Hand-over after the visit to the drone rental firm.

They hire out six-motor FPV drones to film crews and survey teams. They want a bare frame, which their own depots fit with motors, electronics and battery. Hirers fly hard and land badly, so a depot must be able to change one broken arm with a hex key, leaving the other arms and the boards in place. Volume is 800 frames a year. It is a middle-priced product: cost counts, but a frame that flexes will lose us the order.

**What it carries**
- Six motors, 37 mm across, each on four M3 screws on a 19 mm circle. The shaft's retaining screw, about 10 mm across, turns below the base. Each motor gives 30 N.
- 10-inch (254 mm) propellers, at least 15 mm apart.
- Two speed-controller boards and a flight controller, all on 30.5 mm squares (M3). Each takes 8 mm of height on its grommets, and the lock nuts take 4 mm.
- A receiver and a video transmitter, on 20 mm (M2) or 30.5 mm squares.
- A 19 mm wide camera with M2 side screws, at the front.
- A battery up to 210 x 95 x 65 mm and 2.6 kg, held by their 20 to 25 mm straps, drawn to 100 N.
- At times, a 4.5 kg load slung underneath on a strap.

Motors, propellers and boards together weigh 1.1 kg.

**Limits**
- Bare frame no heavier than 800 g.
- It must lie in a case drawer 700 mm square and 60 mm deep.
- At full thrust no motor may rise more than 2 mm, or the picture shakes.
- A 150 N knock on an arm's tip must leave a factor of two on strength.
- Dry weather only, so the electronics may stay open. It lands on grass and gravel.

We have the usual light-engineering shop: printers, lathes, mills, routers, a laser and a press brake. Outside we can call on moulders, casters, extruders, laminators, anodisers and fastener stockists.

The designer's answer:

**Six arms in a 700 mm drawer**

On a regular hexagon, neighbouring motors are as far apart as each is from the centre. A 254 mm propeller with a 15 mm gap needs 269 mm, so the motor-to-motor diagonal must be at least 538 mm. I take 550 mm. The gap is then 275 - 254 = 21 mm. Going wider would only lengthen the arms, and their deflection grows with the cube of length.

Each arm runs 32.5 mm past its motor axis, to a radius of 307.5 mm. The motor's can ends at 293.5 mm, so a wall meets the arm before it meets the motor's can. The span is 615 mm, inside the drawer.

**What the arms are**

A star routed in one piece would be simplest, but one broken arm would scrap it. The arms are therefore separate, clamped between two centre plates.

Round tube is the obvious rival. A 16 x 14 mm carbon tube has about a third of a flat arm's section and is stiffer. It also adds 9 mm to the stack, and the finished height of 53.3 mm becomes 62.3 mm, too deep for the drawer. A 12 mm tube fits, but each tube needs a clamp and a motor mount, to save mass that I can afford. Flat arms need neither.

The free length, from the centre plates' edge at 116 mm to the motor at 275 mm, is 159 mm. With a 7 mm arm about 22 mm wide on average, I = 22 x 7³ / 12 = 629 mm⁴. In carbon-epoxy at 55 GPa, 30 N lifts the motor by 30 x 159³ / (3 x 55,000 x 629) = 1.2 mm. At 6 mm thick that becomes 1.8 mm, which leaves almost nothing for the give of the centre. Glass-epoxy, at 25 GPa or so, gives 2.6 mm and fails. Aluminium is stiff enough, but the carbon pieces weigh about 600 g, and the same sections in aluminium bring the frame to about 1.1 kg. So everything flat is T700 3K twill carbon-epoxy plate, bought as cured sheet.

The arm tapers from 24.5 mm wide near the root to 17.5 mm at the neck, then opens to a 30 mm motor pad. The weakest section crosses the two outer root screws, where 18.2 mm of width remains. A 150 N knock at 304 mm gives at most 150 x 198.5 = 29.8 N m there, or 200 MPa. The plate is good for 600 MPa. Full thrust gives about 35 MPa, so crashes and stiffness set the size, not flight.

**Holding an arm that has to come off**

Three M3 screws rise through bottom plate, arm and middle plate into press nuts on top: one at radius 83 mm, and two at 105.5 mm, 15 mm apart. The nuts are captive, so nobody needs a spanner among the boards. The arm's bending goes into the plates as a couple, between the lobe's edge at 116 mm and the root's end at 76 mm. In the knock that is 150 x 188 / 40 = 705 N at the root's end, and 855 N at the lobe's edge. At 1 N m each screw clamps with about 1.7 kN.

No dowels are fitted. The root holes are 3.1 mm, and their play lets an arm swing up to about 0.5 degrees each way before tightening. The builder first evens out the six distances between neighbouring motor pads. The bottom plate's holes are 3.4 mm, so that it meets all 18 fixed nuts.

To change an arm, the depot frees its motor wires, takes out its three screws from below, slackens the other arms' screws half a turn and slides the arm out. The root is tapered to pass the nuts that stand between the plates.

**Boards, battery and load in 60 mm**

Stacking all three boards needs 3 x 8 + 4 = 28 mm above the press nuts. A 30 mm bay would leave 0.5 mm under a conductive deck. I put the speed controllers side by side on eight M3 x 25 screws, and the flight controller over them on the inner four. That needs 20 mm. The screws stand 21 mm above their nuts and end 2.5 mm below the deck, in a 25 mm bay.

A battery hung underneath would need legs longer than its 65 mm, and the frame would outgrow the drawer. It goes on a 2 mm deck on eight stock M3 x 25 aluminium posts. At full thrust without a slung load, the battery's share is 180 x 2.6 / 4.39 = 107 N.

Straps loop round four carbon bars on 3 mm spacers. There is 26 mm between the spacers, enough for a 25 mm strap. A 100 N pull through a 20 mm strap gives 66 MPa in an 8 x 2.5 mm bar on 32 mm screw centres. Four more bars under the bottom plate serve as skids, and keep the arm screws' heads 5.5 mm off the ground.

The slung load's strap passes through two slots in the bottom plate and round the 18 mm webs beside them. Its share of full thrust is 180 x 4.5 / 8.89 = 91 N. Half of that on a web, taken as a free beam 52 mm long, gives 32 MPa.

The camera pivots between two upright plates, 19.5 mm apart. They plug into the middle plate and into blind pockets in the deck. Their shoulders stand 0.1 mm higher than the posts, so the deck clamps them without screws of their own.

**Routing and fixings**

At 800 a year, routing flat sheet needs no dedicated tool, and a change of pattern costs nothing but a new program. In return, inside corners need a radius or a relief. Edges are chamfered, 0.6 mm on the arms, because the motor wires run along them under tape to the open bay. In the centre plates and the deck, holes under heads and nuts are only deburred, which keeps their seats.

Posts, spacers, press nuts and class 10.9 button-head screws are bought. Every screw is M3 with a 2 mm socket. Carbon conducts, so boards stay on their grommets and aerials go outside the plates.

**Order of assembly**

1. Press in the nuts, then fit the board screws and posts to the middle plate.
2. Lay on one arm, add the bottom plate with its bars, and start that arm's screws.
3. Slide in the other five arms, even out the distances between the pads, and tighten to 1 N m with threadlocker.
4. Push in the camera plates, then fit the deck with its bars.

The bottom plate covers the lower post screws, so 5 mm holes let a key reach them later. A hatch opens onto the board screws.

**Check against the brief**

- Propeller gap, 15 mm: met, 21 mm, and still about 18 mm if two arms are tightened at the ends of their play, toward each other.
- Drawer, 700 x 700 x 60 mm: met, about 615 x 540 x 53.3 mm.
- Mass, 800 g: 690 g by estimate, to be weighed.
- Motor rise, 2 mm: 1.2 mm in the arm and about 1.4 mm with the plates, an estimate to be tested.
- Knock, factor of two: the arm has three by the sum above, which leaves out the notch effect of the screw holes. Sample arms must be loaded to breaking, and thickened if they fall short of 300 N. I expect about 140 MPa at the bottom plate's strap slots, to be tested.
- Motors, boards and camera: met, on the patterns given.
- Receiver and video transmitter: met, on two crosses of slots, before and behind the boards, that take both the 20 mm and the 30.5 mm squares.
- Battery: met for size, with 105 mm between the bars. The longest pack lies on four screw heads 1.65 mm high and bridges the deck's rear recess, so it needs a thicker pad under it. The deck's bending under its 107 N is to be tested.
- Strap pull, 100 N: met in the bar; the deck round the bar's screws is to be tested.
- Slung load, 4.5 kg: met in the webs. The bottom plate stands only 7 mm off the ground, so the load must hang on a line, or the depot must add legs. The rental firm has still to be asked which would suit it.
- Arm change: met, with one 2 mm key, apart from the motor and its wires. The price is that the slackened arms must be lined up again, and their screws need fresh threadlocker.
- Grass and gravel: the skids are to be tested. The frame rests on their screw heads, which will wear, sockets included. The bars need feet deeper than the heads' 1.65 mm, which aren't in the model yet.
- Cost: not costed. Plate, routing time and fixings must be priced before release.

The press nuts should hold about 1.9 N m against the 1 N m on the screws. That also needs a test, since a nut that spins is awkward to reach under the deck.

design.py (build123d, millimetres) builds the pieces and their assembly, and ends with product, the parts list, where each made piece names the folder of its shop programs. Its other words: bodies: what moves as one, the first standing still; joins: how the copies of a body hold; order: each copy with the way it comes from, and how far; carries: the load of its use; yearly: how many are made in a year; spec: the ratings, loads, sizes and flows of such a product; tools: tool points with their payload.

FILE: design.py
"""Six-arm 10-inch FPV frame of routed carbon plate, sold bare. The camera end faces -y."""

import math

from build123d import *


# Plate stock
CARBON_PLATE = "T700 3K twill carbon-epoxy plate"  # bought as cured sheet: 55 GPa and 600 MPa in bending at least; all sections and ratings are for it
SHOP_GRADE = "phenolic laminate"
ARM_T = 7
PLATE_T = 2.5  # centre plates, strap bars and camera plates
DECK_T = 2
ARM_EDGE = 0.6  # chamfer round the arms, which carry the motor wires
EDGE = 0.3  # chamfer round the plates, and lead-in of holes
SEAT_EDGE = 0.1  # fastener holes in centre plates and deck are only deburred, which leaves heads, nuts and posts their seat

# M3 fasteners, class 10.9: arm screws are tightened to 1 N m (1.7 kN, 110 MPa under head and nut), all others to 0.6 N m
THREAD_D = 3
THREAD_PITCH = 0.5
SCREW_HOLE = 3.2
CLOSE_HOLE = 3.1  # in the arm's root: its three screws locate it and clock it within 0.5 degrees
FREE_HOLE = 3.4  # lets the bottom plate meet all 18 fixed nuts of the middle plate
HEAD_D, HEAD_H, HEAD_RIM, HEAD_TOP_D = 5.7, 1.65, 0.25, 2.6  # ISO 7380
SOCKET_AF, SOCKET_DEPTH = 2, 1.1
SCREW_POINT = 0.35
ARM_SCREW_L, POST_SCREW_L, BAR_SCREW_L, BOARD_SCREW_L = 14, 8, 10, 25  # a board screw stands 21 above its nut: two 8 mm grommets and a lock nut
NUT_D, NUT_H, NUT_EDGE = 6.3, 1.5, 0.2
NUT_HOLE, NUT_SHANK_L = 4.2, 1.5
NUT_PILOT_D, NUT_PILOT_L = 4, 0.4
KNURL_D, KNURL_ROOT_D, KNURL_TEETH = 4.6, 4.1, 16  # the teeth broach their own grooves 0.2 deep in the drilled hole, and hold 1.9 N m

# Arm: x is measured from the middle of the frame
ARMS = 6
WHEELBASE = 550
MOTOR_X = WHEELBASE / 2
ROOT_X, ROOT_W = 76, 10  # the root tapers to clear strap slots and bar nuts
HEEL_X, HEEL_W = 103, 24.5  # where that taper ends
NECK_X, NECK_W = 255, 17.5
SHOULDER_X, PAD_W = 261, 30
NOSE_X = 286
TIP_X, TIP_W = 307.5, 15
ARM_CORNER_R, NOSE_R = 5, 40
WINDOW = [(285.5, 4), (290, 8.5), (304, 4.5)]  # x and half width
WINDOW_R, WINDOW_BLEND_R = 3, 6  # its outer corners, and its round inner end
MOTOR_PCD = 19  # 4 x M3 on a 19 mm circle: the base of a 3115 outrunner
MOTOR_BORE = 11.5  # room for the shaft's retaining screw
CLAMP_OUTER_X, CLAMP_SPREAD, CLAMP_INNER_X = 105.5, 15, 83

# Centre plates
LOBE_X, LOBE_W, LOBE_R = 116, 27, 1.5
SCALLOP_REACH = 84.5  # from the middle to the bottom of a scallop
MIDDLE_FRONT, BOTTOM_FRONT = 99.5, 88  # from the middle to each plate's front scallop
HATCH_L, HATCH_W, HATCH_R = 102, 52, 2  # in the bottom plate, under the board screws
LOAD_SLOT_X, LOAD_SLOT_L, LOAD_SLOT_W = 71.5, 34, 5  # for a strap round a slung load
KEY_HOLE = 5  # lets a key reach the lower post screws
BOARD_PITCH, SMALL_BOARD_PITCH = 30.5, 20  # the 30.5 x 30.5 (M3) and 20 x 20 (M2) board standards
BOARD_COLUMNS = 4  # two speed controllers side by side, the flight controller on the inner four screws
FRONT_MOUNT_Y, REAR_MOUNT_Y = -50, 58.5  # places for receiver and video transmitter
MOUNT_WIDE, MOUNT_NARROW = 4, 2.2  # ends of the slots that serve both board standards
WIRE_HOLE = 18  # in the middle plate

# Deck
DECK_RECESS = (28, 86.5)
DECK_REAR_EAR = (42.5, 102.5)
DECK_REAR_CORNER = (67, 88)
DECK_WAIST = (68.5, 64)
DECK_FLANK = (72.5, 40)
DECK_FRONT_CORNER = (68, -96)
DECK_FRONT_EAR = (46, -111)
DECK_CORNER_R, DECK_SIDE_R = 6, 40
STRAP_SLOT_X, STRAP_SLOT_Y, STRAP_SLOT_L, STRAP_SLOT_W = 63, 51, 31, 3.5

# Posts: stock M3 standoffs, threaded right through
POST_D, POST_L = 5, 25
POST_EDGE, POST_LEAD = 0.1, 0.2
FRONT_POST, SIDE_POST, REAR_POST = (19.5, -82), (65, 31), (27.5, 77.5)

# Strap bars
BAR_L, BAR_W, BAR_R, BAR_PITCH = 41, 8, 3, 32
UPPER_BAR = (56.5, 48.5)
LOWER_BAR = (60.5, 60)  # under the bottom plate
SPACER_D, SPACER_L, SPACER_EDGE, SPACER_LEAD = 6, 3, 0.2, 0.15  # a stock plain M3 spacer

# Camera plates: x runs forward from the tabs
CAMERA_GAP = 19.5  # for a 19 mm micro camera
CAMERA_TAB_Y = -84
CHEEK_PINCH = 0.1  # the shoulders stand this much over the posts, so the two front screws spring the deck down on them and clamp them
CHEEK_H = POST_L + CHEEK_PINCH
CHEEK_EDGE = 0.2
CHEEK_BACK, CHEEK_FOOT, CHEEK_NOSE, CHEEK_NOSE_H, CHEEK_R = 13.5, 14, 22.5, 16, 2  # the outline behind the front edge
PIVOT_X, PIVOT_L, PIVOT_W = 12.5, 13, 2.2  # slot for the camera's M2 side screws
LOWER_TAB_L, LOWER_TAB_H = 12, 2.4
UPPER_TAB_L, UPPER_TAB_H = 15, 1.15  # too long for the middle plate's slot, so that a plate can't go in upside down
TAB_LEAD = 0.4
SLOT_PLAY, SLOT_LEAD = 0.05, 0.2  # a push fit, cut to the measured sheet: it keeps the plate upright while the deck goes on
POCKET_PLAY, POCKET_LEAD, POCKET_DEPTH = 0.15, 0.5, 1.3  # blind, in the deck's underside
RELIEF_D = 2.2  # takes the cutter's radius out of the corners of tabs and their slots

# Heights: the frame rests on the screw heads of the lower bars
LOWER_BAR_Z = HEAD_H
BOTTOM_Z = LOWER_BAR_Z + PLATE_T + SPACER_L
ARM_Z = BOTTOM_Z + PLATE_T
MIDDLE_Z = ARM_Z + ARM_T
BAY_Z = MIDDLE_Z + PLATE_T
DECK_Z = BAY_Z + POST_L
UPPER_BAR_Z = DECK_Z + DECK_T + SPACER_L


def turned(x, y, angle):
    a = math.radians(angle)
    return x * math.cos(a) - y * math.sin(a), x * math.sin(a) + y * math.cos(a)


def both_sides(x, y):
    return [(x, y), (-x, y)]


def four_corners(x, y):
    return [(x, y), (-x, y), (-x, -y), (x, -y)]


def bar_ends(bars):
    return [(x, y + way * BAR_PITCH / 2) for x, y in bars for way in (-1, 1)]


ARM_ANGLES = [k * 360 / ARMS for k in range(ARMS)]
ROOT_HOLES = [(CLAMP_INNER_X, 0), (CLAMP_OUTER_X, -CLAMP_SPREAD / 2), (CLAMP_OUTER_X, CLAMP_SPREAD / 2)]
MOTOR_HOLES = [(MOTOR_X + x, y) for x, y in (turned(MOTOR_PCD / 2, 0, a) for a in range(45, 360, 90))]
CLAMP_HOLES = [turned(x, y, a) for a in ARM_ANGLES for x, y in ROOT_HOLES]
BOARD_HOLES = [((k - (BOARD_COLUMNS - 1) / 2) * BOARD_PITCH, way * BOARD_PITCH / 2) for way in (-1, 1) for k in range(BOARD_COLUMNS)]
POSTS = both_sides(*FRONT_POST) + four_corners(*SIDE_POST) + both_sides(*REAR_POST)
MOUNTS = [(0, FRONT_MOUNT_Y), (0, REAR_MOUNT_Y)]
LOAD_SLOTS = both_sides(LOAD_SLOT_X, 0)
STRAP_SLOTS = four_corners(STRAP_SLOT_X, STRAP_SLOT_Y)
UPPER_BARS, LOWER_BARS = four_corners(*UPPER_BAR), four_corners(*LOWER_BAR)
UPPER_BAR_HOLES, LOWER_BAR_HOLES, BAR_HOLES = bar_ends(UPPER_BARS), bar_ends(LOWER_BARS), bar_ends([(0, 0)])
CAMERA_TABS = both_sides((CAMERA_GAP + PLATE_T) / 2, CAMERA_TAB_Y)


def corners_at(sketch, points):
    """The sketch's corners that lie at these points."""
    return [sketch.vertices().sort_by_distance(point)[0] for point in points]


def face_edges(part):
    """All edges of a plate's two faces."""
    faces = part.faces().sort_by(Axis.Z)
    return faces[0].edges() + faces[-1].edges()


def mouths(face, points):
    """The edges of a face's openings that lie at these points."""
    return [edge for point in points for edge in face.inner_wires().sort_by_distance(point)[0].edges()]


def drill(points, diameter, thickness, edge=EDGE):
    """Through holes in the piece that is being built, chamfered at both mouths."""
    for face in (Plane.XY.offset(thickness), Plane.XY.reverse()):
        with Locations(*[Location(Plane((x, y, face.origin.Z), z_dir=face.z_dir)) for x, y in points]):
            CounterSinkHole(diameter / 2, diameter / 2 + edge, thickness, 90)


def star_outline(front_reach):
    """Six square-ended lobes, joined by scallops."""
    with BuildSketch() as star:
        with BuildLine():
            for angle in ARM_ANGLES:
                between = angle + 180 / ARMS
                reach = front_reach if between == 270 else SCALLOP_REACH
                lobe = Line(turned(LOBE_X, -LOBE_W / 2, angle), turned(LOBE_X, LOBE_W / 2, angle))
                ThreePointArc(lobe @ 1, turned(reach, 0, between), turned(LOBE_X, -LOBE_W / 2, angle + 360 / ARMS))
        make_face()
        fillet(star.vertices(), LOBE_R)
    return star.sketch


def mount_slots():
    """Two crosses of tapered slots, each from the 20 mm to the 30.5 mm board pattern."""
    inner, outer = SMALL_BOARD_PITCH / math.sqrt(2), BOARD_PITCH / math.sqrt(2)
    taper = math.degrees(math.asin((MOUNT_WIDE - MOUNT_NARROW) / 2 / (outer - inner)))
    with BuildSketch() as slot:
        with BuildLine():
            narrow = CenterArc((inner, 0), MOUNT_NARROW / 2, 90 + taper, 180 - 2 * taper)
            wide = CenterArc((outer, 0), MOUNT_WIDE / 2, -90 - taper, 180 + 2 * taper)
            Line(narrow @ 1, wide @ 0)
            Line(wide @ 1, narrow @ 0)
        make_face()
    with BuildSketch() as crosses:
        with Locations(*MOUNTS), PolarLocations(0, 4, 45):
            add(slot.sketch)
    return crosses.sketch


def tab_slots():
    """The two slots for the camera plates' lower tabs, relieved at their corners."""
    width, length = PLATE_T + SLOT_PLAY, LOWER_TAB_L + SLOT_PLAY
    with BuildSketch() as slots:
        with Locations(*CAMERA_TABS):
            Rectangle(width, length - RELIEF_D)
            with GridLocations(0, length - RELIEF_D, 1, 2):
                SlotCenterToCenter(width, RELIEF_D)
    return slots.sketch


def make_arm():
    side = [(ROOT_X, ROOT_W), (HEEL_X, HEEL_W), (NECK_X, NECK_W), (SHOULDER_X, PAD_W), (NOSE_X, PAD_W), (TIP_X, TIP_W)]
    with BuildPart() as arm:
        with BuildSketch() as outline:
            Polygon(*[(x, -w / 2) for x, w in side], *[(x, w / 2) for x, w in reversed(side)], align=None)
            fillet(corners_at(outline, [(x, way * w / 2) for x, w in side if x != NOSE_X for way in (-1, 1)]), ARM_CORNER_R)
            fillet(corners_at(outline, [(NOSE_X, PAD_W / 2), (NOSE_X, -PAD_W / 2)]), NOSE_R)
        extrude(amount=ARM_T)
        with BuildSketch() as window:
            Polygon(*[(x, -y) for x, y in WINDOW], *reversed(WINDOW), align=None)
            fillet(window.vertices().group_by(Axis.X)[-1], WINDOW_R)
            fillet(corners_at(window, [(x, way * y) for x, y in WINDOW[:-1] for way in (-1, 1)]), WINDOW_BLEND_R)
        extrude(amount=ARM_T, mode=Mode.SUBTRACT)
        chamfer(face_edges(arm), ARM_EDGE)
        drill([(MOTOR_X, 0)], MOTOR_BORE, ARM_T)
        drill(MOTOR_HOLES, SCREW_HOLE, ARM_T)
        drill(ROOT_HOLES, CLOSE_HOLE, ARM_T)
    return arm.part


def make_bottom_plate():
    with BuildPart() as plate:
        extrude(star_outline(BOTTOM_FRONT), PLATE_T)
        with BuildSketch():
            RectangleRounded(HATCH_L, HATCH_W, HATCH_R)
            with Locations(*LOAD_SLOTS):
                SlotOverall(LOAD_SLOT_L, LOAD_SLOT_W, rotation=90)
        extrude(amount=PLATE_T, mode=Mode.SUBTRACT)
        chamfer(face_edges(plate), EDGE)
        extrude(mount_slots(), PLATE_T, mode=Mode.SUBTRACT)
        drill(CLAMP_HOLES, FREE_HOLE, PLATE_T, SEAT_EDGE)
        drill(LOWER_BAR_HOLES, NUT_HOLE, PLATE_T, SEAT_EDGE)
        drill(POSTS, KEY_HOLE, PLATE_T)
    return plate.part


def make_middle_plate():
    with BuildPart() as plate:
        extrude(star_outline(MIDDLE_FRONT), PLATE_T)
        chamfer(face_edges(plate), EDGE)
        extrude(mount_slots(), PLATE_T, mode=Mode.SUBTRACT)  # as in the bottom plate
        extrude(tab_slots(), PLATE_T, mode=Mode.SUBTRACT)
        chamfer(mouths(plate.faces().sort_by(Axis.Z)[-1], CAMERA_TABS), SLOT_LEAD)
        drill([(0, REAR_MOUNT_Y)], WIRE_HOLE, PLATE_T)
        drill(CLAMP_HOLES + BOARD_HOLES, NUT_HOLE, PLATE_T, SEAT_EDGE)
        drill(POSTS, SCREW_HOLE, PLATE_T, SEAT_EDGE)
    return plate.part


def make_deck():
    flank = [DECK_WAIST, DECK_FLANK, (DECK_FLANK[0], -DECK_FLANK[1]), (DECK_WAIST[0], -DECK_WAIST[1])]
    rear, front = [DECK_RECESS, DECK_REAR_EAR, DECK_REAR_CORNER], [DECK_FRONT_CORNER, DECK_FRONT_EAR]
    right = rear + flank + front
    left = [(-x, y) for x, y in reversed(right)]
    with BuildPart() as deck:
        with BuildSketch() as outline:
            with BuildLine():
                Polyline(*reversed(left + right))
                ThreePointArc(left[0], (0, -MIDDLE_FRONT), right[-1])
            make_face()
            fillet(corners_at(outline, [p for corner in rear + front for p in both_sides(*corner)]), DECK_CORNER_R)
            fillet(corners_at(outline, [p for corner in flank for p in both_sides(*corner)]), DECK_SIDE_R)
            with Locations(*STRAP_SLOTS):
                SlotOverall(STRAP_SLOT_L, STRAP_SLOT_W, rotation=90, mode=Mode.SUBTRACT)
        extrude(amount=DECK_T, dir=(0, 0, 1))
        chamfer(face_edges(deck), EDGE)
        with BuildSketch(), Locations(*CAMERA_TABS):
            SlotCenterToCenter(UPPER_TAB_L, PLATE_T + POCKET_PLAY, rotation=90)
        extrude(amount=POCKET_DEPTH, mode=Mode.SUBTRACT)
        chamfer(mouths(deck.faces().sort_by(Axis.Z)[0], CAMERA_TABS), POCKET_LEAD)
        drill(UPPER_BAR_HOLES, NUT_HOLE, DECK_T, SEAT_EDGE)
        drill(POSTS, SCREW_HOLE, DECK_T, SEAT_EDGE)
    return deck.part


def make_camera_plate():
    half = CHEEK_H / 2
    side = [(-CHEEK_BACK, half), (CHEEK_FOOT, half), (CHEEK_NOSE, CHEEK_NOSE_H / 2)]
    with BuildPart() as plate:
        with BuildSketch() as outline:
            Polygon(*[(x, -y) for x, y in side], *reversed(side), align=None)
            fillet(outline.vertices(), CHEEK_R)
            for way, length, height in ((-1, LOWER_TAB_L, LOWER_TAB_H), (1, UPPER_TAB_L, UPPER_TAB_H)):
                with Locations((0, way * half)):
                    Rectangle(length, 2 * height)
                    with GridLocations(length + RELIEF_D, 0, 2, 1):
                        Circle(RELIEF_D / 2, mode=Mode.SUBTRACT)
                chamfer(corners_at(outline, both_sides(length / 2, way * (half + height))), TAB_LEAD)
        extrude(amount=PLATE_T)
        chamfer(face_edges(plate), CHEEK_EDGE)
        with BuildSketch(), Locations((PIVOT_X, 0)):
            SlotOverall(PIVOT_L, PIVOT_W)
        extrude(amount=PLATE_T, mode=Mode.SUBTRACT)
    return plate.part


def make_strap_bar():
    with BuildPart() as bar:
        with BuildSketch():
            RectangleRounded(BAR_W, BAR_L, BAR_R)
        extrude(amount=PLATE_T)
        chamfer(face_edges(bar), EDGE)
        drill(BAR_HOLES, SCREW_HOLE, PLATE_T)
    return bar.part


def make_post():
    with BuildPart() as post:
        with BuildSketch():
            Circle(POST_D / 2)
        extrude(amount=POST_L)
        chamfer(face_edges(post), POST_EDGE)
        drill([(0, 0)], THREAD_D, POST_L, POST_LEAD)
    return post.part


def make_bar_spacer():
    with BuildPart() as spacer:
        with BuildSketch():
            Circle(SPACER_D / 2)
        extrude(amount=SPACER_L)
        chamfer(face_edges(spacer), SPACER_EDGE)
        drill([(0, 0)], SCREW_HOLE, SPACER_L, SPACER_LEAD)
    return spacer.part


def button_screw(length):
    shank = THREAD_D / 2
    with BuildPart() as screw:
        with BuildSketch(Plane.XZ):
            with BuildLine():
                Polyline((HEAD_TOP_D / 2, HEAD_H), (0, HEAD_H), (0, -length), (shank - SCREW_POINT, -length), (shank, SCREW_POINT - length), (shank, 0), (HEAD_D / 2, 0), (HEAD_D / 2, HEAD_RIM))
                RadiusArc((HEAD_D / 2, HEAD_RIM), (HEAD_TOP_D / 2, HEAD_H), -HEAD_D / 2)
            make_face()
        revolve(axis=Axis.Z)
        with BuildSketch(Plane.XY.offset(HEAD_H)):
            RegularPolygon(SOCKET_AF / 2, 6, major_radius=False)
        extrude(amount=-SOCKET_DEPTH, mode=Mode.SUBTRACT)
    return screw.part


def make_arm_screw():
    return button_screw(ARM_SCREW_L)


def make_board_screw():
    return button_screw(BOARD_SCREW_L)


def make_post_screw():
    return button_screw(POST_SCREW_L)


def make_bar_screw():
    return button_screw(BAR_SCREW_L)


def make_press_nut():
    with BuildPart() as nut:
        with BuildSketch():
            Circle(NUT_D / 2)
        extrude(amount=NUT_H)
        with BuildSketch():
            Circle(NUT_PILOT_D / 2)
        extrude(amount=-NUT_SHANK_L)
        chamfer(face_edges(nut), NUT_EDGE)
        with BuildSketch():
            Polygon(*[turned((KNURL_ROOT_D if k % 2 else KNURL_D) / 2, 0, k * 180 / KNURL_TEETH) for k in range(2 * KNURL_TEETH)], align=None)
        extrude(amount=NUT_PILOT_L - NUT_SHANK_L)
        Hole(THREAD_D / 2)
    return nut.part


def upright(points, z):
    return [Pos(x, y, z) for x, y in points]


def inverted(points, z):
    return [Pos(x, y, z) * Rot(180, 0, 0) for x, y in points]


if __name__ == "__main__":
    arm, camera_plate, bar, post, spacer, nut = make_arm(), make_camera_plate(), make_strap_bar(), make_post(), make_bar_spacer(), make_press_nut()
    arm_screw, post_screw, bar_screw, board_screw = make_arm_screw(), make_post_screw(), make_bar_screw(), make_board_screw()
    cheeks = [Location(Plane((x + PLATE_T / 2, y, BAY_Z + POST_L / 2), x_dir=(0, -1, 0), z_dir=(-1, 0, 0))) for x, y in CAMERA_TABS]
    assembly = Compound(children=[
        Pos(0, 0, MIDDLE_Z) * make_middle_plate(),  # Middle plate-1
        Pos(0, 0, BOTTOM_Z) * make_bottom_plate(),  # Bottom plate-1
        Pos(0, 0, DECK_Z) * make_deck(),  # Deck-1
        *[Pos(0, 0, ARM_Z) * Rot(0, 0, angle) * arm for angle in ARM_ANGLES],  # Arm
        *[place * camera_plate for place in cheeks],  # Camera plate
        *[place * post for place in upright(POSTS, BAY_Z)],  # Post
        *[place * bar for place in upright(LOWER_BARS, LOWER_BAR_Z) + upright(UPPER_BARS, UPPER_BAR_Z)],  # Strap bar
        *[place * spacer for place in upright(LOWER_BAR_HOLES, BOTTOM_Z - SPACER_L) + upright(UPPER_BAR_HOLES, DECK_Z + DECK_T)],  # Bar spacer
        *[place * nut for place in upright(CLAMP_HOLES + BOARD_HOLES, BAY_Z) + upright(LOWER_BAR_HOLES, ARM_Z) + inverted(UPPER_BAR_HOLES, DECK_Z)],  # Press nut
        *[place * arm_screw for place in inverted(CLAMP_HOLES, BOTTOM_Z)],  # Arm screw
        *[place * board_screw for place in inverted(BOARD_HOLES, MIDDLE_Z)],  # Board screw
        *[place * post_screw for place in inverted(POSTS, MIDDLE_Z) + upright(POSTS, DECK_Z + DECK_T)],  # Post screw
        *[place * bar_screw for place in inverted(LOWER_BAR_HOLES, LOWER_BAR_Z) + upright(UPPER_BAR_HOLES, UPPER_BAR_Z + PLATE_T)],  # Bar screw
    ])


def copies(name, *counts):
    """The names of a piece's copies, in runs of these lengths."""
    runs = [[f"{name}-{sum(counts[:k]) + i + 1}" for i in range(count)] for k, count in enumerate(counts)]
    return runs if len(runs) > 1 else runs[0]


def from_above(names, travel=20):
    return {"put": names, "from": [0, 0, 1], "travel": travel}


def from_below(names, travel=20):
    return {"put": names, "from": [0, 0, -1], "travel": travel}


def slid_in(name, angle):
    return {"put": [name], "from": [*(round(v, 4) for v in turned(1, 0, angle)), 0], "travel": LOBE_X - ROOT_X + 10}


arms = copies("Arm", ARMS)
arm_screws = copies("Arm screw", *[len(ROOT_HOLES)] * ARMS)
middle_nuts, bottom_nuts, deck_nuts = copies("Press nut", len(CLAMP_HOLES + BOARD_HOLES), len(LOWER_BAR_HOLES), len(UPPER_BAR_HOLES))
lower_post_screws, upper_post_screws = copies("Post screw", len(POSTS), len(POSTS))
lower_bars, upper_bars = copies("Strap bar", len(LOWER_BARS), len(UPPER_BARS))
lower_spacers, upper_spacers = copies("Bar spacer", len(LOWER_BAR_HOLES), len(UPPER_BAR_HOLES))
lower_bar_screws, upper_bar_screws = copies("Bar screw", len(LOWER_BAR_HOLES), len(UPPER_BAR_HOLES))

PLATE = {"stock": CARBON_PLATE, "material": SHOP_GRADE, "finish": "#2c2e2f plastic"}
ANODISED = {"material": "aluminium", "finish": "black anodised"}
BLACK_STEEL = {"finish": "blackened steel"}
SCREW = {"class": "10.9", **BLACK_STEEL}
FRAME_G = 690
DRIVES_KG = 1.1
BATTERY_KG = 2.6
THRUST_N = 30
SLUNG_KG = 4.5
STRAP_N = 100
KNOCK_N = 150
FLYING_KG = FRAME_G / 1000 + DRIVES_KG + BATTERY_KG

# The frame has no axis, drive, board or cable of its own: its buyer adds motors, propellers, electronics and battery.
product = {
    "name": "Mark4 V2 10-inch FPV hexacopter carbon frame",
    "yearly": 800,
    "pieces": {
        "Middle plate": {"folder": "middle_plate", **PLATE},
        "Bottom plate": {"folder": "bottom_plate", **PLATE},
        "Deck": {"folder": "deck", **PLATE},
        "Arm": {"folder": "arm", **PLATE},
        "Camera plate": {"folder": "camera_plate", **PLATE},
        "Strap bar": {"folder": "strap_bar", **PLATE},
        "Post": {"bought": f"aluminium round spacer M3 x {POST_L}, threaded, outside {POST_D}", "grams": 0.9, **ANODISED,
                 "threads": [{"male": False, "d": THREAD_D, "pitch": THREAD_PITCH, "from": [0, 0, 0], "to": [0, 0, POST_L]}]},
        "Bar spacer": {"bought": f"aluminium round spacer M3 x {SPACER_L}, plain, outside {SPACER_D}", "grams": 0.16, **ANODISED},
        "Press nut": {"bought": f"knurled broaching press nut M3 for carbon plate, flange {NUT_D} x {NUT_H}, knurl {KNURL_D} for a {NUT_HOLE} hole", "material": "steel", "grams": 0.4, **BLACK_STEEL,
                      "threads": [{"male": False, "d": THREAD_D, "pitch": THREAD_PITCH, "from": [0, 0, NUT_H], "to": [0, 0, -NUT_SHANK_L]}]},
        "Arm screw": {"bought": f"ISO7380 M3x{ARM_SCREW_L}", **SCREW},
        "Board screw": {"bought": f"ISO7380 M3x{BOARD_SCREW_L}", **SCREW},  # stands up in the bay as a stud for the buyer's boards
        "Post screw": {"bought": f"ISO7380 M3x{POST_SCREW_L}", **SCREW},
        "Bar screw": {"bought": f"ISO7380 M3x{BAR_SCREW_L}", **SCREW},
    },
    "bodies": {"frame": ["Middle plate-1"]},
    # Every screw also takes medium threadlocker against the motors' shaking, which is not listed as a join
    "joins": [[name, plate, "press"] for names, plate in ((middle_nuts, "Middle plate-1"), (bottom_nuts, "Bottom plate-1"), (deck_nuts, "Deck-1")) for name in names],
    "order": [
        {"put": ["Middle plate-1"]},
        from_above(middle_nuts),
        from_below(copies("Board screw", len(BOARD_HOLES)), 30),
        from_above(copies("Post", len(POSTS))),
        from_below(lower_post_screws),
        from_below(arms[:1]),
        {"group": "underside", "steps": [{"put": ["Bottom plate-1"]}, from_above(bottom_nuts), from_below(lower_spacers), from_below(lower_bars), from_below(lower_bar_screws)]},
        from_below(["@underside"]),
        from_below(arm_screws[0], 30),
        # The other arms slide in one by one between the two plates, which carry them; all arm screws stay half a turn loose until the sixth is in
        *[step for name, angle, screws in zip(arms[1:], ARM_ANGLES[1:], arm_screws[1:]) for step in (slid_in(name, angle), from_below(screws, 30))],
        from_above(copies("Camera plate", len(CAMERA_TABS)), 30),
        {"group": "top", "steps": [{"put": ["Deck-1"]}, from_below(deck_nuts), from_above(upper_spacers), from_above(upper_bars), from_above(upper_bar_screws)]},
        from_above(["@top"]),
        from_above(upper_post_screws),
    ],
    "tools": [{"on": "Deck-1", "at": [0, 0, DECK_Z + DECK_T], "payload_kg": BATTERY_KG}, {"on": "Bottom plate-1", "at": [0, 0, BOTTOM_Z], "payload_kg": SLUNG_KG}],
    # Each load's share of the full thrust: the battery at 4 g with nothing slung, the slung load at 2 g
    "carries": [{"on": ["Deck-1"], "newtons": round(ARMS * THRUST_N * BATTERY_KG / FLYING_KG)},
                {"on": ["Bottom plate-1"], "newtons": round(ARMS * THRUST_N * SLUNG_KG / (FLYING_KG + SLUNG_KG))}],
    "spec": {
        "size": [620, 545, 54],
        "grams": FRAME_G,
        "mates": [["Arm-1", f"PCD {MOTOR_PCD}"], ["Middle plate-1", f"holes {BOARD_PITCH}"]],
        "loads": [
            *[{"on": name, "newtons": THRUST_N, "way": [0, 0, 1], "at": [*turned(MOTOR_X, 0, angle), MIDDLE_Z]} for name, angle in zip(arms, ARM_ANGLES)],
            {"on": "Arm-1", "newtons": KNOCK_N, "way": [0, 0, 1], "at": [WINDOW[-1][0], 0, ARM_Z]},
            {"on": upper_bars[0], "newtons": STRAP_N, "way": [0, 0, 1], "at": [*UPPER_BAR, UPPER_BAR_Z]},
            {"on": lower_bars[0], "newtons": STRAP_N, "way": [0, 0, -1], "at": [*LOWER_BAR, LOWER_BAR_Z + PLATE_T]},
        ],
    },
}
